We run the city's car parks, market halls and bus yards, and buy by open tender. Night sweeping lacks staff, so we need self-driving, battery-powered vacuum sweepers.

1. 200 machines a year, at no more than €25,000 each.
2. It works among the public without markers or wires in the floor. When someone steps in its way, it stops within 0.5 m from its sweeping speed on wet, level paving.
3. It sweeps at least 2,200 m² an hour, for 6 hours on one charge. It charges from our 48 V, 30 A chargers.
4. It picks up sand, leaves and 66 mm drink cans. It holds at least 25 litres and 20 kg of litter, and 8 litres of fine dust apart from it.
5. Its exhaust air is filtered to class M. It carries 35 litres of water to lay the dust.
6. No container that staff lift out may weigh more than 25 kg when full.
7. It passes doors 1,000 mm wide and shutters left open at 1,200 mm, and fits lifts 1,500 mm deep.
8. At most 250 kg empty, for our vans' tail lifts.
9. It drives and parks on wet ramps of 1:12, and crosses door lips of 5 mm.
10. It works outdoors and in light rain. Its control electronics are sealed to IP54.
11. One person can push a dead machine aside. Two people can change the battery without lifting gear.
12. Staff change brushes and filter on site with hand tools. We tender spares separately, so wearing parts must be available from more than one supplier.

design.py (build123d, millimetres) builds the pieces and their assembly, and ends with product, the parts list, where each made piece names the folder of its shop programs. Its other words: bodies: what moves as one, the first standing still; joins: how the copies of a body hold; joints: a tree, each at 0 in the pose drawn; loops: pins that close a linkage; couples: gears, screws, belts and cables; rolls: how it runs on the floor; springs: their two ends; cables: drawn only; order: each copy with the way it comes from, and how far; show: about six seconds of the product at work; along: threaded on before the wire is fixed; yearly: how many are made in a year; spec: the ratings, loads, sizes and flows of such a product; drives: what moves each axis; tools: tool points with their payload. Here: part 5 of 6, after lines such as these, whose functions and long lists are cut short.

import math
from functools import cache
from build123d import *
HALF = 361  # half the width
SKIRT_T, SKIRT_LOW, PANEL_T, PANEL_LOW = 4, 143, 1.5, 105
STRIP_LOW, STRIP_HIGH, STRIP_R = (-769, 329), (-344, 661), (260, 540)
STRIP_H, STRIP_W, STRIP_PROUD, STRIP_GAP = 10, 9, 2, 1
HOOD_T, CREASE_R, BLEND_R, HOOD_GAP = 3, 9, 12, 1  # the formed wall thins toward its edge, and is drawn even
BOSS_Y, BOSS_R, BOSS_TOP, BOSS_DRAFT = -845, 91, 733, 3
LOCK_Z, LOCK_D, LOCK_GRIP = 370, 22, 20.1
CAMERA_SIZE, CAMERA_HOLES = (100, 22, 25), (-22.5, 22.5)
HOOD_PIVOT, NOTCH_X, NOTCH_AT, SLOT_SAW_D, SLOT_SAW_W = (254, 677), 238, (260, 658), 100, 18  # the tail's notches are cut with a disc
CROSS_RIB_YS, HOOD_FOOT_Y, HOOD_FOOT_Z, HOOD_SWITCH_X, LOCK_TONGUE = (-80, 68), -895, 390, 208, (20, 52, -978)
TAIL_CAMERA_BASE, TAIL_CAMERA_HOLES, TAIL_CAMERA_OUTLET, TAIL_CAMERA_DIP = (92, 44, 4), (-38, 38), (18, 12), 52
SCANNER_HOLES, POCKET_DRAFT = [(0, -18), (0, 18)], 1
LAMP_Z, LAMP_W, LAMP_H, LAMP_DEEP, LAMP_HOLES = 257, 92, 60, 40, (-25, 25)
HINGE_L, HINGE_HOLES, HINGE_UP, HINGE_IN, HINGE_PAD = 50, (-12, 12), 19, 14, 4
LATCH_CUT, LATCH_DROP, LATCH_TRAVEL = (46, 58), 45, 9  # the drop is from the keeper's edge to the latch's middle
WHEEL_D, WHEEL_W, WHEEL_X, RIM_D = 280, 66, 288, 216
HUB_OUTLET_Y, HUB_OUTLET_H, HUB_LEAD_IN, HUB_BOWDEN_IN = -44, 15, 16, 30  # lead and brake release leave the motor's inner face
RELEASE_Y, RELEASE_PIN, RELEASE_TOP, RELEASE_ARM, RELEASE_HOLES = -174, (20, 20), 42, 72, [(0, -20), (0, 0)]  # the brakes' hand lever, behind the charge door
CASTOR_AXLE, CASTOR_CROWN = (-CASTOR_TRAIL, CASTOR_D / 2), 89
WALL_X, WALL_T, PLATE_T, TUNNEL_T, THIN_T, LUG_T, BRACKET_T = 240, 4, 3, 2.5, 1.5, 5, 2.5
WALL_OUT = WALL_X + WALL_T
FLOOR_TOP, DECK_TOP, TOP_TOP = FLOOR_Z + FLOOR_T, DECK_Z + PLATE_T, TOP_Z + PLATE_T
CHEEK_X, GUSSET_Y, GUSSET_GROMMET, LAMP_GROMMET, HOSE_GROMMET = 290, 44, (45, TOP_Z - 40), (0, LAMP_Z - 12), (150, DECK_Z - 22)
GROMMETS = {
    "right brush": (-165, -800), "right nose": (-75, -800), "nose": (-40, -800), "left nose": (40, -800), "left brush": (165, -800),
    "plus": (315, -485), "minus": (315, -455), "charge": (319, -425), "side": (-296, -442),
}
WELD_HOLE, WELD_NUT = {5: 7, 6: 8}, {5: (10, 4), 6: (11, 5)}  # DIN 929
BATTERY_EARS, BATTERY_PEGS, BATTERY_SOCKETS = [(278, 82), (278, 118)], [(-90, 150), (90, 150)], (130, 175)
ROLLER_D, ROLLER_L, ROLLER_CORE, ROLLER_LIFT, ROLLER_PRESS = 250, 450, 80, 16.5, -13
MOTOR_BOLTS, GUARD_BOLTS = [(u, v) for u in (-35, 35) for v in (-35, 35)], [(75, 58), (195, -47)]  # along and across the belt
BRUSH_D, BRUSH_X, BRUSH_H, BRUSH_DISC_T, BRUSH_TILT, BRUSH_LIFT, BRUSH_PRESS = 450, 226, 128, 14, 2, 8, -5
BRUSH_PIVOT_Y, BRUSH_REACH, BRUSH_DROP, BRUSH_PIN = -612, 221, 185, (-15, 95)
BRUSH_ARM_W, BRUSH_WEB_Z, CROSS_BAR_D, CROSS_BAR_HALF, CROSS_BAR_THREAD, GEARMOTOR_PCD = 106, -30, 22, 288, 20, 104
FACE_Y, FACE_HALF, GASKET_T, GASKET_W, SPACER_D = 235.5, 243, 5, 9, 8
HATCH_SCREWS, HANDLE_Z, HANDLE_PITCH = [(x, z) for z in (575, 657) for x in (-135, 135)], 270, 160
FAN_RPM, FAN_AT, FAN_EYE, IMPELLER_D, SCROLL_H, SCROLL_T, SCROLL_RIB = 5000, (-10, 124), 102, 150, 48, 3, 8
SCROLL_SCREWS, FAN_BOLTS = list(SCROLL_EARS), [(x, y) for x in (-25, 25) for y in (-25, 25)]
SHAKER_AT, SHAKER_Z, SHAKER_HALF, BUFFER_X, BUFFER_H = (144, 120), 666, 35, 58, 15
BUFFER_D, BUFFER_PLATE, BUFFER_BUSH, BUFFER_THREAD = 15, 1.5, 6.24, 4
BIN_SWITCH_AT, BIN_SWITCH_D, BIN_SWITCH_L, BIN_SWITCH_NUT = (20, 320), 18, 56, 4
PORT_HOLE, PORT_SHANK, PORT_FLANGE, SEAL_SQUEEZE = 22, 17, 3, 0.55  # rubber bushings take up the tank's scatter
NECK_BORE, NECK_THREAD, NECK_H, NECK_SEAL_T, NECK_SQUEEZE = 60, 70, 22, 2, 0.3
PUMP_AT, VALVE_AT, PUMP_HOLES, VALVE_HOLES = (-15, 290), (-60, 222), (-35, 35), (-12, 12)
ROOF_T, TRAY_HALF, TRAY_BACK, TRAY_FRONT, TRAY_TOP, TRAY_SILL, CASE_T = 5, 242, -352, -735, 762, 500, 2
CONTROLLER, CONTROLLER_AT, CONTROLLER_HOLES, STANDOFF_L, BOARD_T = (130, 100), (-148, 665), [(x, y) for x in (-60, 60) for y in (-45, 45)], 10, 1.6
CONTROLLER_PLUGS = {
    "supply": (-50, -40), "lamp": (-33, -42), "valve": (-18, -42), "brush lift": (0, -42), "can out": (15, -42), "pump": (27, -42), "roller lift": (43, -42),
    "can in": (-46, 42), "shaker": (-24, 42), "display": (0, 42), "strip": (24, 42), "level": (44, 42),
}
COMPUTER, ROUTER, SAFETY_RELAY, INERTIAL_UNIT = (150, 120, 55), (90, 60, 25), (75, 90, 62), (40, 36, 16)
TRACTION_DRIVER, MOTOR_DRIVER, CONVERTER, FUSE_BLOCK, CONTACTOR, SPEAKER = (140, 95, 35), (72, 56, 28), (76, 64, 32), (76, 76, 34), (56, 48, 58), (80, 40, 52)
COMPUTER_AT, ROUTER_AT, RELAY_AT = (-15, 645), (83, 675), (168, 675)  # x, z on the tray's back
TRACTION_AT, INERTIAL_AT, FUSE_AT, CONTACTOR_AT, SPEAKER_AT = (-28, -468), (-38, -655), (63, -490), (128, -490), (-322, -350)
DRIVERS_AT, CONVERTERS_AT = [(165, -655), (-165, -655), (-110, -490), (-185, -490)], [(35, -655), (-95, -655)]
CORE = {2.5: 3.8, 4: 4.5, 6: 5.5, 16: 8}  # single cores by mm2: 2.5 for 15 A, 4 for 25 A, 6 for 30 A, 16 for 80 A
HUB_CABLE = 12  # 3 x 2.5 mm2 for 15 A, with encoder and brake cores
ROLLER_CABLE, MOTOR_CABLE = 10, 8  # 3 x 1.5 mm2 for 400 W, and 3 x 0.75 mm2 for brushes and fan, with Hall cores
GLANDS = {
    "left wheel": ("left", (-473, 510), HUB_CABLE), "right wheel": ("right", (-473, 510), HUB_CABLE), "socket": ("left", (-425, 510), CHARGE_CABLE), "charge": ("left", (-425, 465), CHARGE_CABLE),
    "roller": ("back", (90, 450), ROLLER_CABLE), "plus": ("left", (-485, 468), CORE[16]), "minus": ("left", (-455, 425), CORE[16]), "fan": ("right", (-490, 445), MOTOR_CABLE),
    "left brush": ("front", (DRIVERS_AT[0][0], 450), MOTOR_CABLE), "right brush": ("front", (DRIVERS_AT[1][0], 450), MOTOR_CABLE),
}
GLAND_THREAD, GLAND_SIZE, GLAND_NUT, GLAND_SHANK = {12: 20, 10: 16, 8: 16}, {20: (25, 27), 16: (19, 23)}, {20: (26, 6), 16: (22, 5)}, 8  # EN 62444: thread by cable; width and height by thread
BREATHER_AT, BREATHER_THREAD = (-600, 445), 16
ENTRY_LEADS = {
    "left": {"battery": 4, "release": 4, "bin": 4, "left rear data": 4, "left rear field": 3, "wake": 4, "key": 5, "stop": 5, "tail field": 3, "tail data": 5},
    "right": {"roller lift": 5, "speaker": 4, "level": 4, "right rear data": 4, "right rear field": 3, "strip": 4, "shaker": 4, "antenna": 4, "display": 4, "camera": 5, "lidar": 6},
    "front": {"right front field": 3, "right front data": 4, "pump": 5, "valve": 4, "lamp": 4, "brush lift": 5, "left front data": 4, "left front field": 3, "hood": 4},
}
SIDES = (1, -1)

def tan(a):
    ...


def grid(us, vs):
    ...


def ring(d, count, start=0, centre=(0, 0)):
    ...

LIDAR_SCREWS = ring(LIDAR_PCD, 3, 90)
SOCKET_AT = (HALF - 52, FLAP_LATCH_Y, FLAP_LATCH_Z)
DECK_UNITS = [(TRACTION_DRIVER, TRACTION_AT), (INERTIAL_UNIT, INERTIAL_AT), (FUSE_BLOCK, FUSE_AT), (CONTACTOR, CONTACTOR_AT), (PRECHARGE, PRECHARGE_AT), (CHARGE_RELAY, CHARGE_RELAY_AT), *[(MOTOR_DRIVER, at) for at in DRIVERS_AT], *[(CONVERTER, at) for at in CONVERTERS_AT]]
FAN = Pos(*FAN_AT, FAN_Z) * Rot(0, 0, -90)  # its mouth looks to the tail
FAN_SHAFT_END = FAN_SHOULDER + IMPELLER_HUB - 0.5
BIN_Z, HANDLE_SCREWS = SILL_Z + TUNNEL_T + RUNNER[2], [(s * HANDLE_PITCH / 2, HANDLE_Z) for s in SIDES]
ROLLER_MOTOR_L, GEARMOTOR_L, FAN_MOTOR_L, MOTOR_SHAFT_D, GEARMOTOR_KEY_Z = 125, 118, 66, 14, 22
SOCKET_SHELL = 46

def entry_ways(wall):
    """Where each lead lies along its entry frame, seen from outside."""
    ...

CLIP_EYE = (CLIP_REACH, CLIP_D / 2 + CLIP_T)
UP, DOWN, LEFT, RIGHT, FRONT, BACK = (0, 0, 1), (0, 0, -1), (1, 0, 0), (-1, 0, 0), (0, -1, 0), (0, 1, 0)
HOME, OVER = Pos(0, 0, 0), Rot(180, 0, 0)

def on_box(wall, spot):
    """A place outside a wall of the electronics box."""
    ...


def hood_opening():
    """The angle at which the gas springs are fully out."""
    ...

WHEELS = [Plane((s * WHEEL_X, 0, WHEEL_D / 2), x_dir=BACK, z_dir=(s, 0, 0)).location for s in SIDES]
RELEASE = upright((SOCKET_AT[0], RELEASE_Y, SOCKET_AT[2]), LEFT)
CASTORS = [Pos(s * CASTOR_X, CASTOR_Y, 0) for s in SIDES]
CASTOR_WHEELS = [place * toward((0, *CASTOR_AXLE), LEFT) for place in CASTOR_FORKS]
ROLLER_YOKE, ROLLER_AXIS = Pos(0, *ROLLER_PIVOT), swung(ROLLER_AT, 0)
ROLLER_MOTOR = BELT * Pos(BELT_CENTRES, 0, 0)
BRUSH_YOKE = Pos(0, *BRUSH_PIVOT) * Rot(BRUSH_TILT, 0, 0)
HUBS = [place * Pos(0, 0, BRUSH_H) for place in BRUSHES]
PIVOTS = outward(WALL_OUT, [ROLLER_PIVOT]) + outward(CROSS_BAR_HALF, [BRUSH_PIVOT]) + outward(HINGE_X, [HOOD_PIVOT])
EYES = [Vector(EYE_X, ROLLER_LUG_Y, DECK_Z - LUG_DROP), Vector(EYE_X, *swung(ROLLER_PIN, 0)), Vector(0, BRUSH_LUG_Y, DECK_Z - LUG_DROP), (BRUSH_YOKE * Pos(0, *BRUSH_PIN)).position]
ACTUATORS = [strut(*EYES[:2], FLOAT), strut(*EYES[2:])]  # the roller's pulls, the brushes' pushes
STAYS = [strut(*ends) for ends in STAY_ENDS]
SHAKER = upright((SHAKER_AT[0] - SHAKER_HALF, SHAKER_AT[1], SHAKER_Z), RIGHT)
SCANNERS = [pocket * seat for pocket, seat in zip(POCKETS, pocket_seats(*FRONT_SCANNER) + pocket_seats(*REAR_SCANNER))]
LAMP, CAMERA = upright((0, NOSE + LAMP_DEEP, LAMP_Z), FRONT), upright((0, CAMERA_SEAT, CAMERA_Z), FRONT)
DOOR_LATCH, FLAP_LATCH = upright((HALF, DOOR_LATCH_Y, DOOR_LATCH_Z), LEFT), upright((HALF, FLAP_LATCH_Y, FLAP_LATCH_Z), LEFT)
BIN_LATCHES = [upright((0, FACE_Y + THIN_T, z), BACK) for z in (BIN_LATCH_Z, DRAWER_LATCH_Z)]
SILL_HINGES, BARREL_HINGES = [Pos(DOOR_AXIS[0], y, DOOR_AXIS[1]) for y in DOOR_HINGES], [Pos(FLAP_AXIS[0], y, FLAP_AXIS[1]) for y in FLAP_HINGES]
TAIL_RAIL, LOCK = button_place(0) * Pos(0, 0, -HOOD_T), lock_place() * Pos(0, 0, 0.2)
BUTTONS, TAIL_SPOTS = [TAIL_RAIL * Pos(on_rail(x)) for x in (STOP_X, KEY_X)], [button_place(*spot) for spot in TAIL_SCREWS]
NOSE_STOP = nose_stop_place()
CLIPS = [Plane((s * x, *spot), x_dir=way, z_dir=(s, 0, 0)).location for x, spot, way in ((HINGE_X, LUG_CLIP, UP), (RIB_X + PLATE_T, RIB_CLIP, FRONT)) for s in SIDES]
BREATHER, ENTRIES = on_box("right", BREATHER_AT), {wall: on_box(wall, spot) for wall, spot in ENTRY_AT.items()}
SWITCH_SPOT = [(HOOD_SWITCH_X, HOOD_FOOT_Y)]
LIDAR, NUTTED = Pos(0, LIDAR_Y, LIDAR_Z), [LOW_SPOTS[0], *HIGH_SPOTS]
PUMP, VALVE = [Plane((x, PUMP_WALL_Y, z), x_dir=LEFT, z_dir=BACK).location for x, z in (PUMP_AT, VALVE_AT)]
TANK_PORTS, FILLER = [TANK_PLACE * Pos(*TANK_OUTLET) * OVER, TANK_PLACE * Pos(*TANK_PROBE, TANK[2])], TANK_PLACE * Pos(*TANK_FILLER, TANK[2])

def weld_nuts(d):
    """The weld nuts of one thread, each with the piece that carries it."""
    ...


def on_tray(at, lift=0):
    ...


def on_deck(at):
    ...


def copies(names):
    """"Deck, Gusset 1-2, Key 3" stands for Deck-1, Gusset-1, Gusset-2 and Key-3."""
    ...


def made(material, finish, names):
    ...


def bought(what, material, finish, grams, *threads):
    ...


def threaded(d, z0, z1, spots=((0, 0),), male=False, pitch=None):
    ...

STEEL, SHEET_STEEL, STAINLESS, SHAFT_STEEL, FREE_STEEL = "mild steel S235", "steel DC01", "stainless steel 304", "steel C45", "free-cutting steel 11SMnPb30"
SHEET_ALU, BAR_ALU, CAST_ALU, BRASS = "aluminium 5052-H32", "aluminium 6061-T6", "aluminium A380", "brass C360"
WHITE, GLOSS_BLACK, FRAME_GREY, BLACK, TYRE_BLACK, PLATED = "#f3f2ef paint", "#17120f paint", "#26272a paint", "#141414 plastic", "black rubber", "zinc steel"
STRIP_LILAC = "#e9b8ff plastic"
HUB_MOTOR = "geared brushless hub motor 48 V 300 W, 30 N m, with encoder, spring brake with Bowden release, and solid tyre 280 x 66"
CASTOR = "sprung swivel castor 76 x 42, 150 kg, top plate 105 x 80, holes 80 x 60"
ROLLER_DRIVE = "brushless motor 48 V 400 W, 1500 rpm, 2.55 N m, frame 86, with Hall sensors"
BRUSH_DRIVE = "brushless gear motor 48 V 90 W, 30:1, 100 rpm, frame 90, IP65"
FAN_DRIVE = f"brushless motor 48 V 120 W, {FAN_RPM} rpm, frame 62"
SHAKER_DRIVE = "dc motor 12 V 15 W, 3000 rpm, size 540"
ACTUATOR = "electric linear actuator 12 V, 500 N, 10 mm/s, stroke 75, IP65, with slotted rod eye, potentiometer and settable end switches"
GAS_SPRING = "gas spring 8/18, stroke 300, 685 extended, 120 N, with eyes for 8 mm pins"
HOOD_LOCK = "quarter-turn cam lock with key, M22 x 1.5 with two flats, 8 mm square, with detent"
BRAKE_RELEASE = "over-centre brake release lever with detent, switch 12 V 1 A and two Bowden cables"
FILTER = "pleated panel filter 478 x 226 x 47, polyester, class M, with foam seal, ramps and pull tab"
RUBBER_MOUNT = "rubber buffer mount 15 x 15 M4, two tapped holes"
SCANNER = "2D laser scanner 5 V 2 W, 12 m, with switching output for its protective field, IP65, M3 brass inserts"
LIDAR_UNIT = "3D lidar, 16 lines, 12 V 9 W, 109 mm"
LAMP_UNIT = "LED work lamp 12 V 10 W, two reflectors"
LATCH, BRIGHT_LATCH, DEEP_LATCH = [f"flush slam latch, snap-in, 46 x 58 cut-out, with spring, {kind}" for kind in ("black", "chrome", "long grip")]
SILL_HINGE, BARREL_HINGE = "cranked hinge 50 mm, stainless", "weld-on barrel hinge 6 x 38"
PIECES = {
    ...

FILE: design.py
    **made("ABS", "dark grey plastic", "Belt guard"),
    **made("PA6-GF30", "dark grey plastic", "Fan scroll"),
    **made("PA6-GF30", BLACK, "Fan impeller"),
    **made("PC", "#0d0a10 plastic", "Turret window"),  # smoked: the displays shine through it
    **made("HDPE", "#e8e6dc plastic", "Water tank"),
    **made(SHEET_STEEL, GLOSS_BLACK, "Left panel, Right panel, Panel tab, Battery door, Charge door, Door stop, Socket bracket, Filter hatch"),
    **made(SHEET_STEEL, GLOSS_BLACK, "Dust box body, Dust box front, Dust box end, Dust box face"),
    **made(STEEL, GLOSS_BLACK, "Dust box bar"),
    **made(SHEET_ALU, GLOSS_BLACK, "Bin body, Bin front, Bin face, Handle plate"),
    **made(BAR_ALU, GLOSS_BLACK, "Carry bar"),
    **made(SHEET_STEEL, FRAME_GREY, "Filter box, Air baffle, Side clamp strip"),
    **made(SHEET_STEEL, PLATED, "Tank strap, Cross clamp strip, Shaker bracket"),
    **made(STEEL, FRAME_GREY, "Left wall, Right wall, Floor plate, Bulkhead, Deck, Tunnel, Bin tray, Top plate, Pump bracket, Gusset, Nose cheek, Actuator lug, Pivot boss"),
    **made(STEEL, FRAME_GREY, "Filter shelf, Filter partition, Filter rim, Fan plate, Idler arm, Drive arm, Tie tube, Cross bar, Brush arm, Lift lever"),
    **made(STEEL, FRAME_GREY, "Bumper rail, Deck spine, Battery rail, Spring post, Filter ledge, Tank shelf, Panel rail, Hood guide"),
    **made(STEEL, FRAME_GREY, "Hinge lug, Hood rib, Cross rib, Nose rib, Tail rail, Hood foot, Roof plate, Mast"),
    **made(STEEL, PLATED, "Axle cap"),
    **made(SHAFT_STEEL, "blackened steel", "Idler spindle, Drive spindle"),
    **made(FREE_STEEL, PLATED, "Eccentric"),
    **made(BAR_ALU, "aluminium", "Axle block, Bearing housing, Brush hub, Pedestal"),
    **made(SHEET_ALU, "aluminium", "Electronics tray, Tray front, Left tray end, Right tray end, Tray lid, Display carrier"),
    **made("rubber NR", TYRE_BLACK, "Front flap, Rear flap, Side flap"),
    **made("foam", "#202020 plastic", "Hatch gasket, Exhaust seal, Lid gasket"),
    **made("FR4", "green plastic", "Controller board"),
    **made("FR4", BLACK, "Display board"),
    "Hub motor stator": bought(HUB_MOTOR, SHAFT_STEEL, "steel", 3400),
    "Hub motor rotor": bought(HUB_MOTOR, CAST_ALU, "#1a1a1a paint", 2600),
    "Tyre": bought(HUB_MOTOR, "rubber", TYRE_BLACK, 1700),
    "Castor head": bought(CASTOR, STEEL, PLATED, 480),
    "Castor fork": bought(CASTOR, STEEL, "chrome", 750),
    "Castor wheel": bought(CASTOR, CAST_ALU, "aluminium", 260),
    "Castor tyre": bought(CASTOR, "TPU", TYRE_BLACK, 80),
    "Side brush": bought("side brush 450 mm, polypropylene bristle, 36 mm bore, PCD 66", "PP", "#0a0a0b plastic", 1100),
    "Main roller brush": bought("roller brush 250 x 450, six chevron rows, polypropylene bristle", "PP", "#0a0a0b plastic", 3200),
    "Roller motor": bought(ROLLER_DRIVE, CAST_ALU, "black paint", 3300, *threaded(6, 0, -12, MOTOR_BOLTS)),
    "Roller motor shaft": bought(ROLLER_DRIVE, SHAFT_STEEL, "steel", 95),
    "Brush gearmotor": bought(BRUSH_DRIVE, CAST_ALU, "black paint", 2400, *threaded(6, 0, -12, ring(GEARMOTOR_PCD, 4, 45))),
    "Gearmotor shaft": bought(BRUSH_DRIVE, SHAFT_STEEL, "steel", 130, *threaded(6, 40, 24)),
    "Fan motor": bought(FAN_DRIVE, CAST_ALU, "black paint", 820, *threaded(4, 0, -12, FAN_BOLTS)),
    "Fan motor shaft": bought(FAN_DRIVE, SHAFT_STEEL, "steel", 38, *threaded(4, FAN_SHAFT_END, FAN_SHAFT_END - 12)),
    "Shaker motor": bought(SHAKER_DRIVE, STEEL, PLATED, 150, *threaded(3, 0, -6, grid((-12.5, 12.5), [0]))),
    "Shaker shaft": bought(SHAKER_DRIVE, SHAFT_STEEL, "steel", 2),
    "Lift actuator": bought(ACTUATOR, CAST_ALU, "aluminium", 700),
    "Actuator rod": bought(ACTUATOR, STAINLESS, "stainless steel", 230),
    "Balance spring": bought("extension spring, wire 1.8, 18 outside, 56 turns, 132 free inside its hooks, 0.44 N/mm, 12 N initial tension", "spring steel", PLATED, 58),
    "Gas spring tube": bought(GAS_SPRING, STEEL, "black paint", 240),
    "Gas spring rod": bought(GAS_SPRING, SHAFT_STEEL, "chrome", 170),
    "Hood buffer": bought("push-in rubber buffer 30 x 12 with centring cone, for a 10 mm hole", "rubber EPDM", TYRE_BLACK, 12),
    "Hood lock body": bought(HOOD_LOCK, "zinc", "chrome", 32, *threaded(LOCK_D, 0, -20, male=True, pitch=1.5)),
    "Hood lock barrel": bought(HOOD_LOCK, "zinc", "chrome", 23, *threaded(4, -LOCK_GRIP - 2.7, -13)),
    "Hood lock cam": bought("straight lock cam 45 mm, for an 8 mm square", STEEL, PLATED, 18),
    "Hood lock nut": bought("panel nut M22 x 1.5", BRASS, "nickel", 8, *threaded(LOCK_D, 0, 4, pitch=1.5)),
    "Bin gasket": bought("self-adhesive EPDM lip seal 4 x 5, 1.75 m", "rubber EPDM", TYRE_BLACK, 14),
    "Dust box gasket": bought("self-adhesive EPDM lip seal 4 x 5, 1.25 m", "rubber EPDM", TYRE_BLACK, 10),
    "Bin runner": bought("self-adhesive nylon glide strip 20 x 5 x 205", "PA6", BLACK, 23),
    "Turret seal": bought("self-adhesive EPDM foam tape 4.5 x 2, 1.3 m", "foam", "#f3f2ef plastic", 2),
    "Crown seal": bought("closed-cell EPDM sponge edge seal for a 4.5 mm panel, 0.39 m, joined to a ring", "foam", "#f3f2ef plastic", 5),
    "Motor pulley": bought("timing pulley HTD 5M, 20 teeth, 15 mm belt, bore 14 with keyway", BAR_ALU, "aluminium", 45, {"male": False, "d": 5, "pitch": 0.8, "from": [0, -14, 4], "to": [0, -7, 4]}),
    "Roller pulley": bought("timing pulley HTD 5M, 60 teeth, 15 mm belt, bore 15 with keyway", BAR_ALU, "aluminium", 380, {"male": False, "d": 5, "pitch": 0.8, "from": [0, -20, 4], "to": [0, -7.5, 4]}),
    "Timing belt": bought("timing belt HTD 850-5M-15", "rubber CR", TYRE_BLACK, 50),
    "Pleated filter": bought(FILTER, "foam", "#e6e0c8 plastic", 1100),  # polyester pleats in a foamed frame
    "Filter seal": bought(FILTER, "foam", "#202020 plastic", 10),
    "Mount lower plate": bought(RUBBER_MOUNT, STEEL, PLATED, 2.3, *threaded(4, 0, BUFFER_THREAD)),
    "Mount rubber": bought(RUBBER_MOUNT, "rubber NR", TYRE_BLACK, 2.4),
    "Mount upper plate": bought(RUBBER_MOUNT, STEEL, PLATED, 2.3, *threaded(4, BUFFER_H, BUFFER_H - BUFFER_THREAD)),
    "Battery": bought("LiFePO4 battery 48 V 100 Ah, IP65, with protection BMS, thermistor, 80 A fuse and CAN", SHEET_STEEL, "#2b4a73 paint", 40000),
    "Navigation computer": bought("fanless navigation computer 12 V 40 W, Ethernet, USB, CAN", BAR_ALU, "#3a3d42 paint", 1200),
    "Router": bought("4G and Wi-Fi router 12 V 5 W", BAR_ALU, "#3a3d42 paint", 180),
    "Antenna": bought("adhesive puck antenna for GNSS, 4G and Wi-Fi, IP67", "ABS", BLACK, 35),
    "Safety relay": bought("configurable two-channel safety relay 12 V, twenty inputs with watchdog and contactor feedback, 6 A contacts", "PA6", "yellow plastic", 320),
    "Inertial unit": bought("inertial measurement unit 5 V 0.5 W, USB", BAR_ALU, "red paint", 45),
    "Traction driver": bought("two-axis brushless servo driver 48 V, 2 x 15 A, with brake outputs, safe torque off, CAN, IP54", BAR_ALU, "aluminium", 650),
    "Motor driver": bought("brushless motor driver 48 V 15 A, with enable input, CAN, IP54", BAR_ALU, "aluminium", 190),
    "Converter": bought("potted dc-dc converter 48 V to 12 V, 15 A, with enable input", CAST_ALU, "aluminium", 300),
    "Fuse block": bought("fuse block 58 V, 7 separate ways with minus bar and cover, fuses 30 A, 25 A, 2 x 7.5 A, 5 A and 2 x 2 A", "PA6", BLACK, 220),
    "Contactor": bought("sealed dc contactor 48 V 80 A, coil 12 V, with mirror contact and auxiliary make contact", "PA6", BLACK, 380),
    "Precharge unit": bought("precharge unit 48 V: relay, 6.8 ohm 50 W resistor, 1 s time-out and 12 V coil output that closes at 90% of the battery's voltage", BAR_ALU, "aluminium", 130),
    "Charge relay": bought("sealed dc relay 60 V 40 A with 40 A fuse, closed by the charger's pilot", "PA6", BLACK, 120),
    "Speaker": bought("speaker box with amplifier 5 V 3 W, USB", "ABS", BLACK, 160),
    "Emergency stop button": bought("emergency stop mushroom head, 22 mm with locating lug, turn to release", "PA6", "red plastic", 35, *threaded(22, -2.5, -13, male=True, pitch=1.5)),
    "Key switch": bought("key switch head, 22 mm with locating lug, off-on-start", "zinc", "chrome", 50, *threaded(22, -2.5, -13, male=True, pitch=1.5)),
    "Contact block": bought("switch contact block with ring nut, 22 mm, two contacts 60 V 6 A", "PA6", BLACK, 30, *threaded(22, 0, -11, pitch=1.5)),
    **{f"{name} switch": bought("inductive safety switch 12 V, M18 x 1, flush type, range 5 mm on all metals", BRASS, "nickel", 55, *threaded(BIN_SWITCH_D, 0, BIN_SWITCH_L - 16, male=True, pitch=1)) for name in ("Bin", "Hood")},
    **{f"{name} switch nut": bought("panel nut M18 x 1", BRASS, "nickel", 8, *threaded(BIN_SWITCH_D, 0, BIN_SWITCH_NUT, pitch=1)) for name in ("Bin", "Hood")},
    "Charge socket": bought("touch-proof charging socket 58 V 30 A, two poles and pilot, IP65, M24, with angled back shell", "PA6", BLACK, 55, *threaded(24, 0, -22, male=True, pitch=1.5)),
    "Socket nut": bought("panel nut M24 x 1.5", BRASS, "nickel", 11, *threaded(24, 0, 4, pitch=1.5)),
    "Water pump": bought("diaphragm water pump 12 V 25 W, 5 bar, 1 l/min, with pressure switch and M4 brass inserts", "PP", BLACK, 520, *threaded(4, 0, 7, grid(PUMP_HOLES, [0]))),
    "Water valve": bought("solenoid water valve 12 V 5 W, normally shut, two outlets, M4 brass inserts", "PA6", BLACK, 130, *threaded(4, 0, 7, grid(VALVE_HOLES, [0]))),
    "Mist nozzle": bought("anti-drip mist nozzle, M10 x 1 bulkhead, 6 mm barb", BRASS, "brass", 22, *threaded(10, 0, 10, male=True, pitch=1)),
    "Outlet strainer": bought("push-in tank outlet with strainer, barbed 17 mm shank, 8 mm hose barb", "PP", BLACK, 25),
    "Level sensor": bought("push-in water level probe 12 V, 250 mm, barbed 17 mm shank", "PP", BLACK, 40),
    "Tank bushing": bought("top-hat tank bushing, EPDM, 22 mm hole, for a 17 mm shank", "rubber EPDM", TYRE_BLACK, 3),
    "Filler neck": bought("spin-weld filler neck, HDPE, 60 mm hole, thread 70 x 6", "HDPE", "#e8e6dc plastic", 32, *threaded(NECK_THREAD, NECK_H, 4, male=True, pitch=6)),
    "Filler cap": bought("vented screw cap, thread 70 x 6", "PP", "#2f6fb5 plastic", 28, *threaded(NECK_THREAD, -17, 0, pitch=6)),
    "Neck seal": bought("flat cap gasket 69.5 x 59.5 x 2, EPDM", "rubber EPDM", TYRE_BLACK, 2),
    "Strap liner": bought("self-adhesive EPDM foam tape 30 x 6", "foam", "#202020 plastic", 16),
    "Lidar base": bought(LIDAR_UNIT, BAR_ALU, "aluminium", 450, *threaded(4, 0, 9, LIDAR_SCREWS)),
    "Lidar window": bought(LIDAR_UNIT, "PC", "#06181d plastic", 330),
    "Lidar lid": bought(LIDAR_UNIT, BAR_ALU, "aluminium", 90),
    "Scanner body": bought(SCANNER, "ABS", BLACK, 110, *threaded(3, 0, -6, SCANNER_HOLES)),
    "Scanner window": bought(SCANNER, "PC", "#0b3a48 plastic", 50),
    "Depth camera": bought("stereo depth camera 5 V 3 W, USB 3 Type-C", BAR_ALU, "#15171c paint", 75, *threaded(3, 0, 6, grid(CAMERA_HOLES, [0]))),
    "Tail camera": bought("3D time-of-flight camera 12 V 4 W, 120 x 80 degrees, Ethernet, with switching output for its protective field, in an angled housing, IP67", CAST_ALU, "#15171c paint", 150),
    "Headlamp": bought(LAMP_UNIT, CAST_ALU, "chrome", 200, *threaded(4, 0, 8, grid(LAMP_HOLES, [0]))),
    "Headlamp lens": bought(LAMP_UNIT, "PC", "clear", 15),
    "Front light strip": bought("RGB LED neon strip 12 V 11 W, polyurethane 9 x 10, 1.5 m", "TPU", STRIP_LILAC, 150),
    "Left light strip": bought("RGB LED neon strip 12 V 7 W, polyurethane 9 x 10, 0.95 m, one lead", "TPU", STRIP_LILAC, 100),
    "Right light strip": bought("RGB LED neon strip 12 V 7 W, polyurethane 9 x 10, 0.95 m, two leads", "TPU", STRIP_LILAC, 100),
    "Door latch cup": bought(LATCH, "PA6", BLACK, 14),
    "Door latch slide": bought(LATCH, "PA6", BLACK, 22),
    "Charge latch cup": bought(BRIGHT_LATCH, "ABS", "chrome", 14),
    "Charge latch slide": bought(BRIGHT_LATCH, "ABS", "chrome", 22),
    "Bin latch cup": bought(DEEP_LATCH, "PA6", BLACK, 14),
    "Bin latch slide": bought(DEEP_LATCH, "PA6", BLACK, 22),
    "Hinge sill leaf": bought(SILL_HINGE, STAINLESS, "stainless steel", 35),
    "Hinge door leaf": bought(SILL_HINGE, STAINLESS, "stainless steel", 30, *[{"male": False, "d": 4, "pitch": 0.7, "from": [-PANEL_T, y, HINGE_UP], "to": [-PANEL_T - HINGE_PAD, y, HINGE_UP]} for y in HINGE_HOLES]),
    "Barrel hinge pin": bought(BARREL_HINGE, STEEL, "steel", 7),
    "Barrel hinge sleeve": bought(BARREL_HINGE, STEEL, "steel", 4),
    "Bin handle": bought("bow handle 160 mm, M5", "PA6-GF30", BLACK, 65, *threaded(5, 0, 14, grid((-HANDLE_PITCH / 2, HANDLE_PITCH / 2), [0]))),
    "Dust box handle": bought("bow handle 160 mm, front fixing, for M5 screws", "PA6-GF30", BLACK, 55),
    "Brake release base": bought(BRAKE_RELEASE, CAST_ALU, "black paint", 320, *threaded(4, 0, 7, RELEASE_HOLES)),
    "Brake release lever": bought(BRAKE_RELEASE, STEEL, "red paint", 60),
    **{
        f"{name} gland": bought(f"nylon dome gland M{GLAND_THREAD[d]} x 1.5 to EN 62444, IP68, range {span} mm, tightened on {d} mm", "PA6", BLACK, grams, *threaded(GLAND_THREAD[d], 0, -GLAND_SHANK, male=True, pitch=1.5))
        for name, d, span, grams in (("Large", HUB_CABLE, "7 to 13", 13), ("Roller", ROLLER_CABLE, "4.5 to 10", 7), ("Small", MOTOR_CABLE, "4.5 to 10", 7))
    },
    **{f"M{d} gland nut": bought(f"gland lock nut M{d} x 1.5, nylon", "PA6", BLACK, 2, *threaded(d, 0, high, pitch=1.5)) for d, (flats, high) in GLAND_NUT.items()},
    **{f"{wall.title()} gland frame": bought(f"split multiple cable gland frame IP65, 11 ways, with gasket and inserts for {len(leads)} leads", "PA6", BLACK, 90) for wall, leads in ENTRY_LEADS.items()},
    "Breather": bought("membrane breather plug M16 x 1.5, IP68", "PA6", BLACK, 5, *threaded(BREATHER_THREAD, 0, -GLAND_SHANK, male=True, pitch=1.5)),
    "Harness clip": bought("nylon P-clip for a 14 mm bundle, M3", "PA6", BLACK, 1.5),
    "Lid spacer": bought("aluminium spacer 4.3 x 8 x 3.5", BAR_ALU, "aluminium", 0.4),
    "Tail washer": bought("heavy washer DIN7349 M5, 5.3 x 15 x 2", STEEL, PLATED, 2.4),
    **{name: bought("rubber grommet for a 20 mm hole, 20 x 15, 3 mm panel", "rubber EPDM", TYRE_BLACK, 2) for name in ("Grommet", "Rail grommet")},
    "Blind grommet": bought("blind rubber grommet for a 20 mm hole in a 3 mm panel", "rubber EPDM", TYRE_BLACK, 2),
    "Hatch spacer": bought("steel spacer 5.3 x 8 x 3.5", STEEL, "steel", 1),
    "Scanner spacer": bought("aluminium spacer 3.4 x 8 x 10", BAR_ALU, "aluminium", 1),
    **{f"M{d} weld nut": bought(f"hexagon weld nut DIN 929 M{d}", STEEL, "steel", grams, *threaded(d, -0.6, WELD_NUT[d][1])) for d, grams in ((5, 2.2), (6, 3.1))},
    "Pivot bush": bought("flanged plain bush 12 x 14 x 15, flange 20, plastic", "acetal (POM)", "dark grey plastic", 1),
    "Pivot screw": bought("shoulder screw 12 x 20, M10, ISO 7379, 12.9", "alloy steel 42CrMo4", "blackened steel", 42, *threaded(10, 0, -16, male=True)),
    "Eye screw": bought("shoulder screw 8 x 20, M6, ISO 7379, 12.9", "alloy steel 42CrMo4", "blackened steel", 15, *threaded(6, 0, -11, male=True)),
    "Key": bought("parallel key DIN6885 A 5 x 5 x 20, steel C45", SHAFT_STEEL, "steel", 4),
    **{f"{name} washer": bought("large washer 6.4 x 24 x 2", STEEL, PLATED, 7) for name in ("Hub", "Battery")},
    **{f"{name} washer": bought("large washer DIN9021 M4, 4.3 x 12 x 1", STEEL, PLATED, 1) for name in ("Impeller", "Cam")},
}
STANDARD_PARTS = {
    "ISO7380 M3x6": "Shaker screw, Board screw, Display screw, Clip screw",
    "ISO7380 M3x8": "Pocket screw, Turret screw",
    "ISO7380 M3x10": "Camera screw",
    "ISO7380 M3x20": "Scanner screw",
    "ISO7380 M4x6": "Mount screw, Door screw",
    "ISO7380 M4x8": "Pump screw, Speaker screw, Sill screw, Tray unit screw, Deck unit screw, Cam screw, Release screw",
    "ISO7380 M4x10": "Fan motor screw, Impeller screw, Lamp screw, Side flap screw, Lid screw",
    "ISO7380 M4x20": "Entry screw",
    "ISO7380 M4x25": "Pedestal screw",
    "ISO7380 M5x8": "Guard screw, Panel screw",
    "ISO7380 M5x10": "Strap screw, Tab screw, Shelf screw",
    "ISO7380 M5x12": "Flap screw, Hatch screw, Skirt screw, Bezel screw, Fan plate screw, Scroll screw, Tray screw, Tail screw, Rail screw, Dust box screw",
    "ISO7380 M5x16": "Housing screw, Handle screw, Plinth screw",  # those of the plinth pass right through the roof plate, even where the formed wall stays 6 thick
    "ISO7380 M6x12": "Roller motor screw, Gearmotor screw, Hub screw, Battery screw, Foot screw",
    "ISO7380 M6x30": "Roller screw",
    "ISO7380 M8x20": "Block screw",
    "ISO7380 M8x25": "Brush screw, Axle screw",
    "ISO10642 M8x20": "Castor screw",
    "ISO7040 M8": "Castor nut",
    "ISO4032 M3": "Turret nut",
    "ISO4026 M3x3": "Eccentric set screw",
    "ISO4026 M5x6": "Pulley set screw",
    "ISO4026 M6x8": "Mast set screw",
    "ISO4032 M6": "Eye nut",
    "ISO7040 M10": "Pivot nut",
    "ISO4035 M10x1": "Nozzle nut",
    "CLINCH M3": "Carrier clinch nut",
    "CLINCH M4": "Tray clinch nut, Deck clinch nut, Case clinch nut",
    "CLINCH M5": "Clinch nut",
    "STANDOFF M3x10": "Standoff",
    "BEARING 6204-2RS-C3": "Bearing outer ring, Bearing inner ring",  # C3, as both rings sit tight
}
PIECES.update({name: {"bought": size} for size, names in STANDARD_PARTS.items() for name in names.split(", ")})
for name in ("Door screw", "Sill screw", "Turret screw"):
    PIECES[name]["finish"] = PLATED
# The whole machine shakes: the castors have lock nuts, and the other screws come with a dry nylon patch (DIN 267-28), which does no harm to ABS
for piece in PIECES.values():
    if piece.get("bought", "").startswith(("ISO7380", "ISO4026", "shoulder screw")):
        piece["bought"] += ", with nylon locking patch"

# ---------------------------------------------------------------- bodies, joins and joints
HANDS = {1: "left", 2: "right"}
NUTS = [(host, f"M{d} weld nut {k + 1}", place) for d in WELD_NUT for k, (host, place) in enumerate(weld_nuts(d))]


def with_nuts(piece):
    return ", ".join([piece, *[nut for host, nut, place in NUTS if host == piece]])


BODIES = {
    "frame": "Floor plate",
    "roller yoke": "Idler arm, Drive arm, Tie tube, Pivot boss 1-2, Pivot bush 1-2, Bearing housing 1-2, Housing screw 1-8, Bearing outer ring 1-2, Roller motor, Roller motor screw 1-4, Timing belt, Belt guard, Guard screw 1-2, Eye screw 2, Eye nut 2, Spring post 2",
    "roller": "Main roller brush, Idler spindle, Drive spindle, Bearing inner ring 1-2, Roller screw 1-2, Key 1, Roller pulley, Pulley set screw 2",
    "roller motor rotor": "Roller motor shaft, Key 2, Motor pulley, Pulley set screw 1",
    "roller actuator": "Lift actuator 1",
    "roller actuator rod": "Actuator rod 1",
    "brush yoke": "Cross bar, Brush arm 1-2, Lift lever, Pivot screw 3-4, Brush gearmotor 1-2, Gearmotor screw 1-8, Eye screw 4, Eye nut 4",
    "brush actuator": "Lift actuator 2",
    "brush actuator rod": "Actuator rod 2",
    "impeller": "Fan motor shaft, Fan impeller, Impeller washer, Impeller screw",
    "shaker weight": "Shaker shaft, Eccentric, Eccentric set screw",
    "litter bin": "Bin body, Bin front, Carry bar, Bin face, Bin gasket, Bin handle, Handle plate, Handle screw 1-2, Bin latch cup 1",
    "litter bin latch": "Bin latch slide 1",
    "dust box": with_nuts("Dust box face") + ", Dust box body, Dust box front, Dust box end, Dust box bar, Dust box gasket, Dust box handle, Dust box screw 1-2, Bin latch cup 2",
    "dust box latch": "Bin latch slide 2",
    "battery door": "Battery door, Hinge door leaf 1-2, Door screw 1-4, Door latch cup",
    "battery door latch": "Door latch slide",
    "charge door": "Charge door, Barrel hinge sleeve 1-2, Charge latch cup",
    "charge door latch": "Charge latch slide",
    "brake release": "Brake release lever",
    "hood": (
        "Hood, Hood rib 1-2, Cross rib 1-2, Nose rib, Hood foot 1-2, Roof plate, Mast, Pivot boss 5-6, Pivot bush 5-6, Eye screw 5-6, Eye nut 5-6, Exhaust seal, "
        "Antenna, Nose cap, Camera pocket, Depth camera, Camera screw 1-2, Hood lock body, Hood lock nut, Emergency stop button 1-2, Key switch, Contact block 1-3, "
        "Display carrier, Carrier clinch nut 1-4, Plinth screw 1-4, Standoff 5-14, Display board 1-5, Display screw 1-10, Turret window, Turret cap, Turret base, Turret seal, "
        "Turret screw 1-10, Turret nut 1-6, Pedestal, Mast set screw 1-2, Crown seal, Lidar base, Lidar window, Lidar lid, Pedestal screw 1-3, "
        "Tail washer 1-4, Tail screw 1-4, Tail camera, Rail screw 1-2, Harness clip 3-4, Clip screw 3-4, " + with_nuts("Tail rail")
    ),
    "hood lock": "Hood lock barrel, Hood lock cam, Cam washer, Cam screw",
}
for k, hand in HANDS.items():
    BODIES[f"{hand} wheel"] = f"Hub motor rotor {k}, Tyre {k}"
    BODIES[f"{hand} castor fork"] = f"Castor fork {k}"
    BODIES[f"{hand} gas spring"] = f"Gas spring tube {k}"
    BODIES[f"{hand} gas spring rod"] = f"Gas spring rod {k}"
    BODIES[f"{hand} castor wheel"] = f"Castor wheel {k}, Castor tyre {k}"
    BODIES[f"{hand} brush"] = f"Side brush {k}, Gearmotor shaft {k}, Key {k + 2}, Brush hub {k}, Hub washer {k}, Hub screw {k}, Brush screw {3 * k - 2}-{3 * k}"

JOINS = [
    *[("weld", host, nut) for host, nut, place in NUTS],
    ("weld", "Left wall, Right wall", "Floor plate, Bulkhead, Deck, Tunnel, Bin tray, Top plate, Air baffle, Battery rail"),
    ("weld", "Floor plate", "Battery rail"),
    ("weld", "Top plate", "Air baffle"),
    ("weld", "Bulkhead", "Floor plate, Deck, Nose cheek 1-2"),
    ("weld", "Bulkhead, Pump bracket", "Deck spine, Bumper rail 1-4"),
    ("weld", "Deck", "Nose cheek 1-2, Actuator lug 1, Deck spine, Pump bracket"),
    ("weld", "Actuator lug 1", "Spring post 1"),
    ("weld", "Tank shelf", "Actuator lug 2-3"),
    ("weld", "Gusset 1", "Left wall, Top plate"),
    ("weld", "Gusset 2", "Right wall, Top plate"),
    ("weld", "Filter box", "Top plate, Filter shelf, Filter partition, Filter rim, Hinge lug 1-2"),
    ("weld", "Filter shelf", "Filter ledge 1"),
    ("weld", "Idler arm", "Tie tube, Pivot boss 1"),  # the bosses are welded on their outer side only, clear of the walls
    ("weld", "Drive arm", "Tie tube, Pivot boss 2, Spring post 2"),
    ("weld", "Cross bar", "Brush arm 1-2, Lift lever"),
    ("weld", "Roof plate", "Cross rib 1-2, Mast"),
    ("weld", "Hood rib 1-2", "Cross rib 1-2, Nose rib, Tail rail"),
    ("weld", "Water tank", "Filler neck"),
    ("weld", "Bin body", "Bin front, Bin face, Carry bar"),
    ("weld", "Bin face", "Handle plate"),
    ("weld", "Filter hatch", "Hatch spacer 1-4, Filter ledge 2"),
    ("weld", "Dust box body", "Dust box front, Dust box end, Dust box face"),
    ("weld", "Dust box bar", "Dust box front, Dust box end"),
    ("weld", "Electronics tray", "Tray front"),
    ("weld", "Electronics tray, Tray front", "Left tray end, Right tray end"),
    ("weld", "Left panel", "Door stop, Socket bracket, Barrel hinge pin 1-2"),
    ("weld", "Charge door", "Barrel hinge sleeve 1-2"),
    ("press", "Electronics tray", "Standoff 1-4, Tray clinch nut 1-6, Deck clinch nut 1-24"),
    ("press", "Left tray end", "Case clinch nut 1-2"),
    ("press", "Right tray end", "Case clinch nut 3-4"),
    ("press", "Tray front", "Case clinch nut 5-16"),
    ("press", "Display carrier", "Standoff 5-14, Carrier clinch nut 1-4"),
    ("press", "Water tank", "Tank bushing 1-2"),  # they are buttoned in, and spread by what they grip
    ("press", "Tank bushing 1", "Outlet strainer"),
    ("press", "Tank bushing 2", "Level sensor"),
    ("press", "Idler spindle", "Bearing inner ring 1"),
    ("press", "Drive spindle", "Bearing inner ring 2"),
    *[("press", f"Pivot boss {k}", f"Pivot bush {k}") for k in range(1, len(PIVOTS) + 1)],
    ("glue", "Front skirt", "Front slot pocket 1-2, Lamp bezel, Front light strip"),
    ("glue", "Hood", "Camera pocket, Antenna, Nose cap, Turret seal"),
    ("glue", "Tail rail", "Exhaust seal"),
    ("glue", "Tray lid", "Lid gasket, Lid spacer 1-10"),
    ("glue", "Turret cap", "Crown seal"),
    ("glue", "Bin tray", "Bin runner 1-2"),
    ("glue", "Headlamp", "Headlamp lens"),
    ("glue", "Pleated filter", "Filter seal"),  # the filter's maker foams the bead on
    ("glue", "Bin face", "Bin gasket"),
    ("glue", "Dust box face", "Dust box gasket"),
    ("glue", "Filter hatch", "Hatch gasket"),
    ("snap", "Battery door", "Door latch cup"),
    ("snap", "Charge door", "Charge latch cup"),
    ("snap", "Bin face", "Bin latch cup 1"),
    ("snap", "Dust box face", "Bin latch cup 2"),
]
for k, hand in HANDS.items():
    JOINS += [
        ("glue", f"Tank strap {k}", f"Strap liner {k}"),
        ("weld", f"Nose cheek {k}", f"Pivot boss {k + 2}, Bumper rail {k}, Bumper rail {k + 2}"),
        ("weld", f"Hood rib {k}", f"Pivot boss {k + 4}, Hood foot {k}"),
        ("glue", f"{hand.title()} wall", f"Bin runner {k + 2}"),
        ("glue", f"Front slot pocket {k}", f"Scanner spacer {2 * k - 1}-{2 * k}"),
        ("weld", f"{hand.title()} panel", f"Panel tab {k}, Panel tab {k + 2}, Panel tab {k + 4}"),
        ("press", f"{hand.title()} panel", f"Clinch nut {2 * k - 1}-{2 * k}"),
        ("glue", f"{hand.title()} panel", f"Rear slot pocket {k}, {hand.title()} light strip"),
        ("glue", f"Panel rail {k}", f"{hand.title()} light strip"),
        ("weld", f"Panel rail {k}", f"{hand.title()} panel, Hood guide {k}, Hood guide {k + 2}"),
        ("press", f"Bearing housing {k}", f"Bearing outer ring {k}"),
        ("press", f"Castor wheel {k}", f"Castor tyre {k}"),  # the castor's maker casts the tyre on
    ]


def point(place):
    return list(place.position)


def axis(place):
    return list(Plane(place).z_dir)


def joint(name, on, moves, at, about, kind="hinge", **more):
    return {"name": name, "type": kind, "on": on, "moves": moves, "at": list(at), "axis": list(about), **more}


def latched(name, latch, cup, slide, at, about, kind, **more):
    """A door or drawer, and the latch that is pushed down to free it."""
    return [
        joint(name, "frame", name, at, about, kind, after={f"{name} latch": LATCH_TRAVEL}, **more),
        joint(f"{name} latch", name, f"{name} latch", point(latch), DOWN, "slide", range=[0, LATCH_TRAVEL], holds_by=copies(f"{cup}, {slide}")),
    ]


JOINTS = [
    joint("roller lift", "frame", "roller yoke", point(ROLLER_YOKE), LEFT, range=[ROLLER_PRESS, ROLLER_LIFT]),  # at 0 new bristles touch the floor; the 34 mm below follow hollows and wear
    joint("roller", "roller yoke", "roller", (0, *ROLLER_AXIS), RIGHT),
    joint("roller motor", "roller yoke", "roller motor rotor", point(ROLLER_MOTOR), RIGHT),
    joint("brush lift", "frame", "brush yoke", point(BRUSH_YOKE), RIGHT, range=[BRUSH_PRESS, BRUSH_LIFT]),
    joint("fan", "frame", "impeller", point(FAN), DOWN),
    joint("shaker", "frame", "shaker weight", point(SHAKER), RIGHT),
    *latched("litter bin", BIN_LATCHES[0], "Bin latch cup 1", "Bin latch slide 1", (0, FACE_Y, BIN_Z), BACK, "slide", range=[0, 240], comes_out=True),
    *latched("dust box", BIN_LATCHES[1], "Bin latch cup 2", "Bin latch slide 2", (0, FACE_Y, TOP_TOP), BACK, "slide", range=[0, 240], comes_out=True),
    *latched("battery door", DOOR_LATCH, "Door latch cup", "Door latch slide", point(SILL_HINGES[0]), BACK, "hinge", range=[0, 110], holds_by="hand"),  # down to the floor; the battery slides out over it
    *latched("charge door", FLAP_LATCH, "Charge latch cup", "Charge latch slide", point(BARREL_HINGES[0]), BACK, "hinge", range=[0, 180], holds_by="hand"),  # it hangs down when open
    joint("hood", "frame", "hood", (0, *HOOD_PIVOT), RIGHT, range=[0, hood_opening()], after={"hood lock": 90}, holds_by=copies("Gas spring tube, Gas spring rod")),
    joint("hood lock", "hood", "hood lock", point(LOCK), axis(LOCK * OVER), range=[0, 90], holds_by=copies("Hood lock body, Hood lock barrel")),
    joint("brake release", "frame", "brake release", point(RELEASE * Pos(0, *RELEASE_PIN)), FRONT, range=[0, 90], after={"charge door": 180}, holds_by=copies("Brake release base, Brake release lever")),
]
for name, eye, pin in (("roller", *EYES[:2]), ("brush", *EYES[2:])):
    JOINTS += [
        joint(f"{name} actuator swing", "frame", f"{name} actuator", eye, LEFT),
        joint(f"{name} actuator stroke", f"{name} actuator", f"{name} actuator rod", pin, (pin - eye).normalized(), "slide"),
    ]
for (k, hand), turn in zip(HANDS.items(), (OVER, HOME)):
    JOINTS += [
        joint(f"{hand} wheel", "frame", f"{hand} wheel", point(WHEELS[k - 1]), LEFT),
        joint(f"{hand} castor swivel", "frame", f"{hand} castor fork", point(CASTORS[k - 1] * Pos(0, 0, CASTOR_CROWN)), UP),
        joint(f"{hand} castor wheel", f"{hand} castor fork", f"{hand} castor wheel", point(CASTOR_WHEELS[k - 1]), axis(CASTOR_WHEELS[k - 1])),
        joint(f"{hand} brush", "brush yoke", f"{hand} brush", point(HUBS[k - 1]), axis(HUBS[k - 1] * turn)),
        joint(f"{hand} gas spring swing", "hood", f"{hand} gas spring", point(STAYS[k - 1][0]), LEFT),
        joint(f"{hand} gas spring stroke", f"{hand} gas spring", f"{hand} gas spring rod", point(STAYS[k - 1][1]), axis(STAYS[k - 1][1]), "slide"),
    ]

# Joint, fixed and moving part, rated and peak torque in N m, degrees a second, brake. The actuators push 500 N on levers of 130 and 95 mm.
# The wheels have spring brakes; the lifts have none: each yoke hangs on its self-locking screw, and is free to rise
DRIVES = [
    *[(f"{hand} wheel", f"Hub motor stator {k}, Hub motor rotor {k}", 30, 60, 500, True) for k, hand in HANDS.items()],
    *[(f"{hand} brush", f"Brush gearmotor {k}, Gearmotor shaft {k}", 6.5, 13, 600, False) for k, hand in HANDS.items()],
    ("roller", "Roller motor, Roller motor shaft", 7.3, 15, 3000, False),
    ("roller lift", "Lift actuator 1, Actuator rod 1", 62, 62, 4.4, True),
    ("brush lift", "Lift actuator 2, Actuator rod 2", 46, 46, 6, True),
    ("fan", "Fan motor, Fan motor shaft", 0.23, 0.5, 6 * FAN_RPM, False),
    ("shaker", "Shaker motor, Shaker shaft", 0.04, 0.15, 18000, False),
]


# ---------------------------------------------------------------- harness and hoses
_, END, LOOP = "as before", "as at the end", "the cable hangs free here"


def stations(points, radius):
    """The places and ways at which a run through points enters and leaves its bends."""
    ways = [(b - a).normalized() for a, b in zip(points, points[1:])]
    found = [(points[0], ways[0])]
    for corner, a, b in zip(points[1:], ways, ways[1:]):
        reach = radius * max(tan(a.get_angle(b) / 2), 0.5)
        found += [(p, way) for p, way in ((corner - a * reach, a), (corner + b * reach, b)) if (p - found[-1][0]).dot(way) > 2 and (p - points[-1]).length > 2]
    return [*found, (points[-1], ways[-1])]


def cable(d, *corners, to="frame", bend=3.5, finish="black rubber"):
    """A run through corners, with bends of so many diameters. All that follows LOOP moves with the body `to`."""
    runs, body, here = {}, "frame", corners[-1]
    for corner in corners:
        if corner is LOOP:
            body = to
        else:
            here = Vector([was if c is _ else last if c is END else c for c, was, last in zip(corner, here, corners[-1])])
            runs.setdefault(body, []).append(here)
    return {"d": d, "finish": finish, "through": [[body, list(p), list(way)] for body, points in runs.items() for p, way in stations(points, bend * d)]}


def terminals(place, high):
    """Gives the terminal at (u, v) on top of a unit."""
    return lambda u, v=0: point(place * Pos(u, v, high))


def over_deck(d, start, level, end, **more):
    return cable(d, start, (_, _, level), (END, END, _), end, **more)


def twin(d, start, level, end):
    """A plus and a minus core, side by side."""
    aside = (Vector(end) - Vector(start)).cross(Vector(UP)).normalized() * (d + 0.2) / 2
    return [over_deck(d, Vector(start) + aside * s, level, Vector(end) + aside * s, **colour) for s, colour in zip(SIDES, (RED, {}))]


def before_tray(d, start, lane, end, **more):
    return cable(d, start, (_, lane, _), (END, _, END), end, **more)


def to_deck(d, start, lane, level, end, **more):
    """From a terminal on the tray's back, down in front of it and over its floor."""
    return cable(d, start, (_, lane, _), (_, _, level), (END, END, _), end, **more)


def by_gland(name, inside, *outside, **more):
    """A thick cable: through the corners inside the box, straight through its gland, and on outside."""
    wall, spot, d = GLANDS[name]
    return cable(d, *inside, point(on_box(wall, spot) * Pos(0, 0, GLAND_SIZE[GLAND_THREAD[d]][1] + 4 * d)), *outside, **more)


def by_side(name, inside, *outside, **more):
    """A thin lead: to its own lane, along that through the entry frame in an end of the box, and on outside."""
    wall = "left" if name in ENTRY_LEADS["left"] else "right"
    x, y, z = point(ENTRIES[wall] * Pos(entry_ways(wall)[name], 0, 40))
    return cable(ENTRY_LEADS[wall][name], *inside, (_, y, _), (_, _, z), (x, _, _), *outside, **more)


def by_front(name, start, lane, level, *outside, **more):
    """A thin lead from the tray's back, forward at a level, through the entry frame in the box's front, and on outside."""
    x, y, z = point(ENTRIES["front"] * Pos(entry_ways("front")[name], 0, 35))
    return cable(ENTRY_LEADS["front"][name], start, (_, lane, _), (_, _, level), (x, TRAY_FRONT + 100, _), (_, TRAY_FRONT + 25, z), (_, y, _), *outside, **more)


def down_through(grommet, low, shift=(0, 0)):
    x, y = GROMMETS[grommet]
    return [(x + shift[0], y + shift[1], DECK_TOP + 30), (_, _, low)]


def over_hinge(s, level, seat):
    """Back beside the tank, through the clip on the hinge lug, down in a loop and up through the clip on the hood's rib.
    The loop is longer than the way from clip to clip at every angle of the hood."""
    (a, b), (lug, rib) = seat, [(clip * Pos(CLIP_EYE[0], 0, CLIP_EYE[1])).position for clip in CLIPS[SIDES.index(s)::2]]
    return [(_, _, level), (_, 0, _), (lug.X + s * a, lug.Y - 35, lug.Z + b), (_, lug.Y + 8 + 0.6 * b, _), LOOP, (rib.X + s * a, rib.Y - 32 + 0.6 * b, rib.Z - 40 + b), (_, rib.Y - b, _)]


def under_hood(x):
    """From the rib's clip forward along one side of the hood."""
    return [(_, _, 705), (x, 190, 765), (_, 60, 812), (_, -200, 795)]


def on_ramp(s, y):
    """The inner face of the light strip where it climbs."""
    (y0, z0), (y1, z1) = STRIP_LOW, STRIP_HIGH
    return s * (HALF + STRIP_PROUD - STRIP_W), y, z0 + (y - y0) * (z1 - z0) / (y1 - y0)

def plug(name, aside=0):
    u, v = CONTROLLER_PLUGS[name]
    return terminals(on_tray(CONTROLLER_AT, STANDOFF_L - PLATE_T), BOARD_T)(u + aside, v)


def at_hub(s, inset):
    return s * (WHEEL_X - inset), HUB_OUTLET_Y, WHEEL_D / 2 + HUB_OUTLET_H


def to_front_scanner(s, way):
    grommet, place = ("left nose", SCANNERS[0]) if s > 0 else ("right nose", SCANNERS[1])
    return [*down_through(grommet, 352 - 2.5 * way, (-3 * s * way, -3)), (s * 240, -862, _), (END, END, 335), point(place * Pos(0, 2.2 * s * way))]


def to_rear_scanner(s, way):
    place, lane = SCANNERS[2 + SIDES.index(s)], s * (WALL_OUT + GUSSET_GROMMET[0])
    return [(_, _, 637 - 3 * way), (_, -20 - 3 * way, _), (lane, _, GUSSET_GROMMET[1] - 2.5 * way), (_, 90, _), (END, END, _), point(place * Pos(-2.2 * way, 0))]


traction, inertial, fuse, contactor, precharge, charge_relay = [terminals(on_deck(at), size[2]) for size, at in DECK_UNITS[:6]]
computer, router, relay = [terminals(on_tray(at), size[2]) for size, at in ((COMPUTER, COMPUTER_AT), (ROUTER, ROUTER_AT), (SAFETY_RELAY, RELAY_AT))]
left_brush_driver, right_brush_driver, roller_driver, fan_driver = [terminals(on_deck(at), MOTOR_DRIVER[2]) for at in DRIVERS_AT]
logic_supply, work_supply = [terminals(on_deck(at), CONVERTER[2]) for at in CONVERTERS_AT]
stop_contacts, key_contacts = [terminals(place, -PLATE_T - 42) for place in BUTTONS]
battery = {name: terminals(Pos(*GROMMETS[name], FLOOR_TOP), BATTERY_SOCKETS[1]) for name in ("plus", "minus", "charge")}
release, tail_camera = [terminals(place * Rot(-90, 0, 0), top) for place, top in ((RELEASE, RELEASE_TOP), (TAIL_RAIL, TAIL_CAMERA_OUTLET[0] / 2 - 0.5))]
LEFT_SEATS, RIGHT_SEATS, TO_NOSE = ring(8.8, 5, -90), ring(7.9, 4, -90), [(_, -420, 762), (_, -620, 712), (_, -800, 605)]
RED, GREY, HOSE, BOWDEN = {"finish": "red plastic"}, {"finish": "grey plastic"}, {"finish": "#7fb2d8 plastic", "bend": 3}, {"bend": 12}

CABLES = [
    # 48 V
    by_gland("plus", [contactor(17, 5), (_, _, GLANDS["plus"][1][1])], (END, END, DECK_TOP + 25), battery["plus"](0), **RED),
    by_gland("minus", [fuse(20, 5), (_, _, 448), (140, -455, _), (200, _, GLANDS["minus"][1][1])], (END, END, DECK_TOP + 16), battery["minus"](-3)),
    over_deck(CORE[16], contactor(-17, -5), 467, fuse(-10, -5), **RED),
    over_deck(CORE[2.5], contactor(7, 6), 463, fuse(31, 5), **RED),
    over_deck(6, contactor(2, -5), 460, precharge(0, 5), **RED),
    by_gland("socket", [charge_relay(-12, 5), (_, _, GLANDS["socket"][1][1])], (END, END, _), (SOCKET_AT[0] - SOCKET_SHELL + 11, SOCKET_AT[1], SOCKET_AT[2] + 11)),
    by_gland("charge", [charge_relay(12, 5), (_, _, GLANDS["charge"][1][1])], battery["charge"](0)),
    *twin(CORE[6], fuse(-31, 4), 436, traction(24)),
    *twin(CORE[4], fuse(-22, -5), 432, roller_driver(22, -4)),
    *twin(CORE[4], roller_driver(-22, -4), 426, fan_driver(22, -4)),
    *twin(CORE[4], fan_driver(-20, -6), 426, right_brush_driver(-20, 6)),
    *twin(CORE[4], right_brush_driver(16, -5), 452, left_brush_driver(-16, -5)),
    over_deck(6, fuse(10, -5), 436, logic_supply(-8, 6)),
    over_deck(6, fuse(0, -5), 448, work_supply(24, 6)),
    # Motors
    *[by_gland(f"{hand} wheel", [traction(s * 12, -5), (_, _, GLANDS[f"{hand} wheel"][1][1])], (s * 338, -390, 490), (s * 312, HUB_OUTLET_Y, _), (END, _, 330), at_hub(s, HUB_LEAD_IN)) for s, hand in zip(SIDES, HANDS.values())],
    by_gland(
        "roller", [roller_driver(8, 4), (_, _, GLANDS["roller"][1][1]), (_, -405, _), (GLANDS["roller"][1][0], _, _)], (_, -276, 385), (_, _, 345),
        LOOP, (-80, -226, 335), (_, END, END), point(ROLLER_MOTOR * Pos(0, 0, -ROLLER_MOTOR_L)), to="roller yoke",
    ),
    *[
        by_gland(
            f"{hand} brush", [driver(0), (_, _, GLANDS[f"{hand} brush"][1][1])], *down_through(f"{hand} brush", 340), (s * 170, -600, _), (_, _, 305),
            LOOP, *[point(BRUSH_YOKE * Pos(s * BRUSH_X, y, 30)) for y in (-55, 44 - BRUSH_REACH)], to="brush yoke",
        )
        for s, hand, driver in zip(SIDES, HANDS.values(), (left_brush_driver, right_brush_driver))
    ],
    by_gland("fan", [fan_driver(0), (_, _, GLANDS["fan"][1][1])], (-302, _, 560), (_, -100, _), (_, _, 675), (_, 30, _), (_, _, END), (-200, END, _), point(FAN * Pos(0, -30, 76))),
    # 12 V
    *twin(CORE[2.5], logic_supply(22, 6), 433, fuse(24, -5)),
    to_deck(5, computer(54, -6), -430, 540, fuse(-12, 6)),
    to_deck(4, router(4), -430, 568, fuse(-2, 6)),
    to_deck(4, relay(-33), -442, 568, fuse(8, 6)),
    *[to_deck(CORE[2.5], plug("supply", 2.5 * s), -385, 536, work_supply(2.5 * s - 22, 6), **colour) for s, colour in zip(SIDES, (RED, {}))],
    over_deck(4, contactor(-7, -6), 457, work_supply(10, 6)),
    # Stop circuit and key
    by_side("stop", [relay(27)], *over_hinge(1, 706, LEFT_SEATS[1]), (_, _, 724), (_, 156, _), (END, _, END), stop_contacts(0), to="hood", **RED),
    # The nose's stop button is in series with the tail's
    cable(3, LOOP, stop_contacts(-12, 10), (_, 178, _), (283, _, 765), *under_hood(283)[2:], *TO_NOSE, *[point(NOSE_STOP * Pos(0, 0, -HOOD_T - deep)) for deep in (72, 42.3)], to="hood", **RED),
    by_side("key", [relay(21)], *over_hinge(1, 699, LEFT_SEATS[4]), (_, _, 720), (_, 160, _), (END, _, END), key_contacts(-6), to="hood", **RED),
    by_side("wake", [logic_supply(-24, 6), (_, _, 490)], *over_hinge(1, 692, LEFT_SEATS[0]), (_, _, 744), (_, 154, _), (END, _, END), key_contacts(6), to="hood"),
    to_deck(4, relay(-21), -442, 558, precharge(-12, 5), **RED),
    over_deck(4, precharge(12, 5), 453, contactor(14, -5), **RED),
    to_deck(4, relay(-27), -442, 526, traction(-24, 6), **RED),
    over_deck(4, traction(-38, 6), 433, roller_driver(22, 6), **RED),
    before_tray(4, computer(45, 6), -442, relay(-39), **RED),
    by_side("bin", [relay(9)], (_, _, 628), (_, -29, _), (_, _, 380), (312, END, 365), (_, _, END), (WALL_X - BIN_SWITCH_NUT + BIN_SWITCH_L, *BIN_SWITCH_AT), **RED),
    by_side("release", [relay(3)], (_, _, 622), (END, END, 600), release(0, -21), **RED),
    by_front("hood", relay(39), -454, 572, *down_through("left nose", 330, (0, 3.5)), (150, END, 312), (END, _, _), (*SWITCH_SPOT[0], HOOD_FOOT_Z - 2.5 - BIN_SWITCH_L), **RED),
    # Scanners and tail camera: one lead to the computer, and one from the protective field's output to the safety relay
    by_front("left front data", computer(18), -502, 574, *to_front_scanner(1, 1)),
    by_front("left front field", relay(-9), -478, 568, *to_front_scanner(1, -1), **RED),
    by_front("right front data", computer(-9), -478, 554, *to_front_scanner(-1, 1)),
    by_front("right front field", relay(-15), -466, 532, *to_front_scanner(-1, -1), **RED),
    by_side("left rear data", [computer(27)], *to_rear_scanner(1, 1)),
    by_side("left rear field", [relay(15)], *to_rear_scanner(1, -1), **RED),
    by_side("right rear data", [computer(-36)], *to_rear_scanner(-1, 1)),
    by_side("right rear field", [relay(-3)], *to_rear_scanner(-1, -1), **RED),
    by_side("tail data", [computer(36)], *over_hinge(1, 719, LEFT_SEATS[2]), (_, _, 706), (_, 148, _), (120, _, 779), (END, 182, _), (_, END, _), tail_camera(2.5, 8), to="hood"),
    by_side("tail field", [relay(33)], *over_hinge(1, 713, LEFT_SEATS[3]), (_, _, 710), (_, 168, _), (120, _, 779), (END, 188, _), (_, END, _), tail_camera(-2.5, 8), to="hood", **RED),
    # CAN bus; between the motor drivers its cable also carries the safety relay's enable
    before_tray(4, plug("can in"), -425, computer(-54), **GREY),
    to_deck(4, plug("can out"), -385, 532, roller_driver(-8, 6), **GREY),
    over_deck(4, roller_driver(-22, 6), 426, fan_driver(22, 6), **GREY),
    over_deck(4, fan_driver(11, -6), 424, right_brush_driver(11, 6), **GREY),
    over_deck(4, right_brush_driver(23, 1), 446, left_brush_driver(-23, 1), **GREY),
    over_deck(4, left_brush_driver(-11, 6), 443, traction(0, -6), **GREY),
    by_side("battery", [traction(0, 1), (_, _, 445)], (337, GROMMETS["minus"][1] + 14, 540), (338, _, 430), (END, END, DECK_TOP + 14), battery["minus"](4), **GREY),
    # Computer
    before_tray(5, computer(54, 6), -430, router(-6)),
    to_deck(4, computer(0), -442, 506, inertial(0, 6)),
    by_side("lidar", [computer(-18)], *over_hinge(-1, 716, RIGHT_SEATS[2]), *under_hood(-283), (_, -328, 764), (-200, _, _), (-120, END, 780), (END, _, _), point(LIDAR), to="hood"),
    by_side("camera", [computer(-27)], *over_hinge(-1, 709, RIGHT_SEATS[1]), *under_hood(-295), *TO_NOSE, (-200, -840, 560), (END, -870, 415), (_, END, _), point(CAMERA * Pos(0, -CAMERA_SIZE[1] / 2, 11)), to="hood"),
    by_side("antenna", [router(14)], *over_hinge(-1, 695, RIGHT_SEATS[0]), *under_hood(-289), *TO_NOSE, (END, END, _), (0, BOSS_Y, BOSS_TOP), to="hood"),
    by_side("speaker", [computer(-45)], *down_through("side", 215, (0, -3)), (END, END, _), terminals(Pos(*SPEAKER_AT, FLOOR_TOP), SPEAKER[2])(-4)),
    # Controller board
    by_side("roller lift", [plug("roller lift")], *down_through("side", 355, (0, 3)), (-325, END, 325), (_, _, 300), LOOP, *[point(ACTUATORS[0][0] * Pos(-34, y, 75)) for y in (-25, -15)], to="roller actuator"),
    by_front("brush lift", plug("brush lift"), -397, 568, *down_through("nose", 355, (0, 3.5)), (-64, END, 325), (_, _, 300), LOOP, *[point(ACTUATORS[1][0] * Pos(-34, y, 75)) for y in (-25, -15)], to="brush actuator"),
    by_front("pump", plug("pump"), -391, 558, *down_through("right nose", END, (0, 3.5)), (-115, -840, _), (_, END, _), point(PUMP * Pos(-60, 0, 29))),
    by_front("valve", plug("valve"), -413, 572, *down_through("nose", END, (-3, -3)), (END, -835, _), point(VALVE * Pos(0, 0, 58))),
    by_front("lamp", plug("lamp"), -397, 568, *down_through("nose", LAMP_GROMMET[1], (3, -3)), (END, -870, _), (_, -936, _), (_, -948, END), point(LAMP)),
    by_side("level", [plug("level")], (_, _, 622), (_, END, _), (-241, _, _), (_, _, 824), (END, _, _), point(TANK_PORTS[1] * Pos(0, 0, PORT_FLANGE + 10))),
    by_side("strip", [plug("strip")], (_, _, END), (-325, END, _), (STRIP_W - STRIP_PROUD - HALF, -175, STRIP_HIGH[1])),
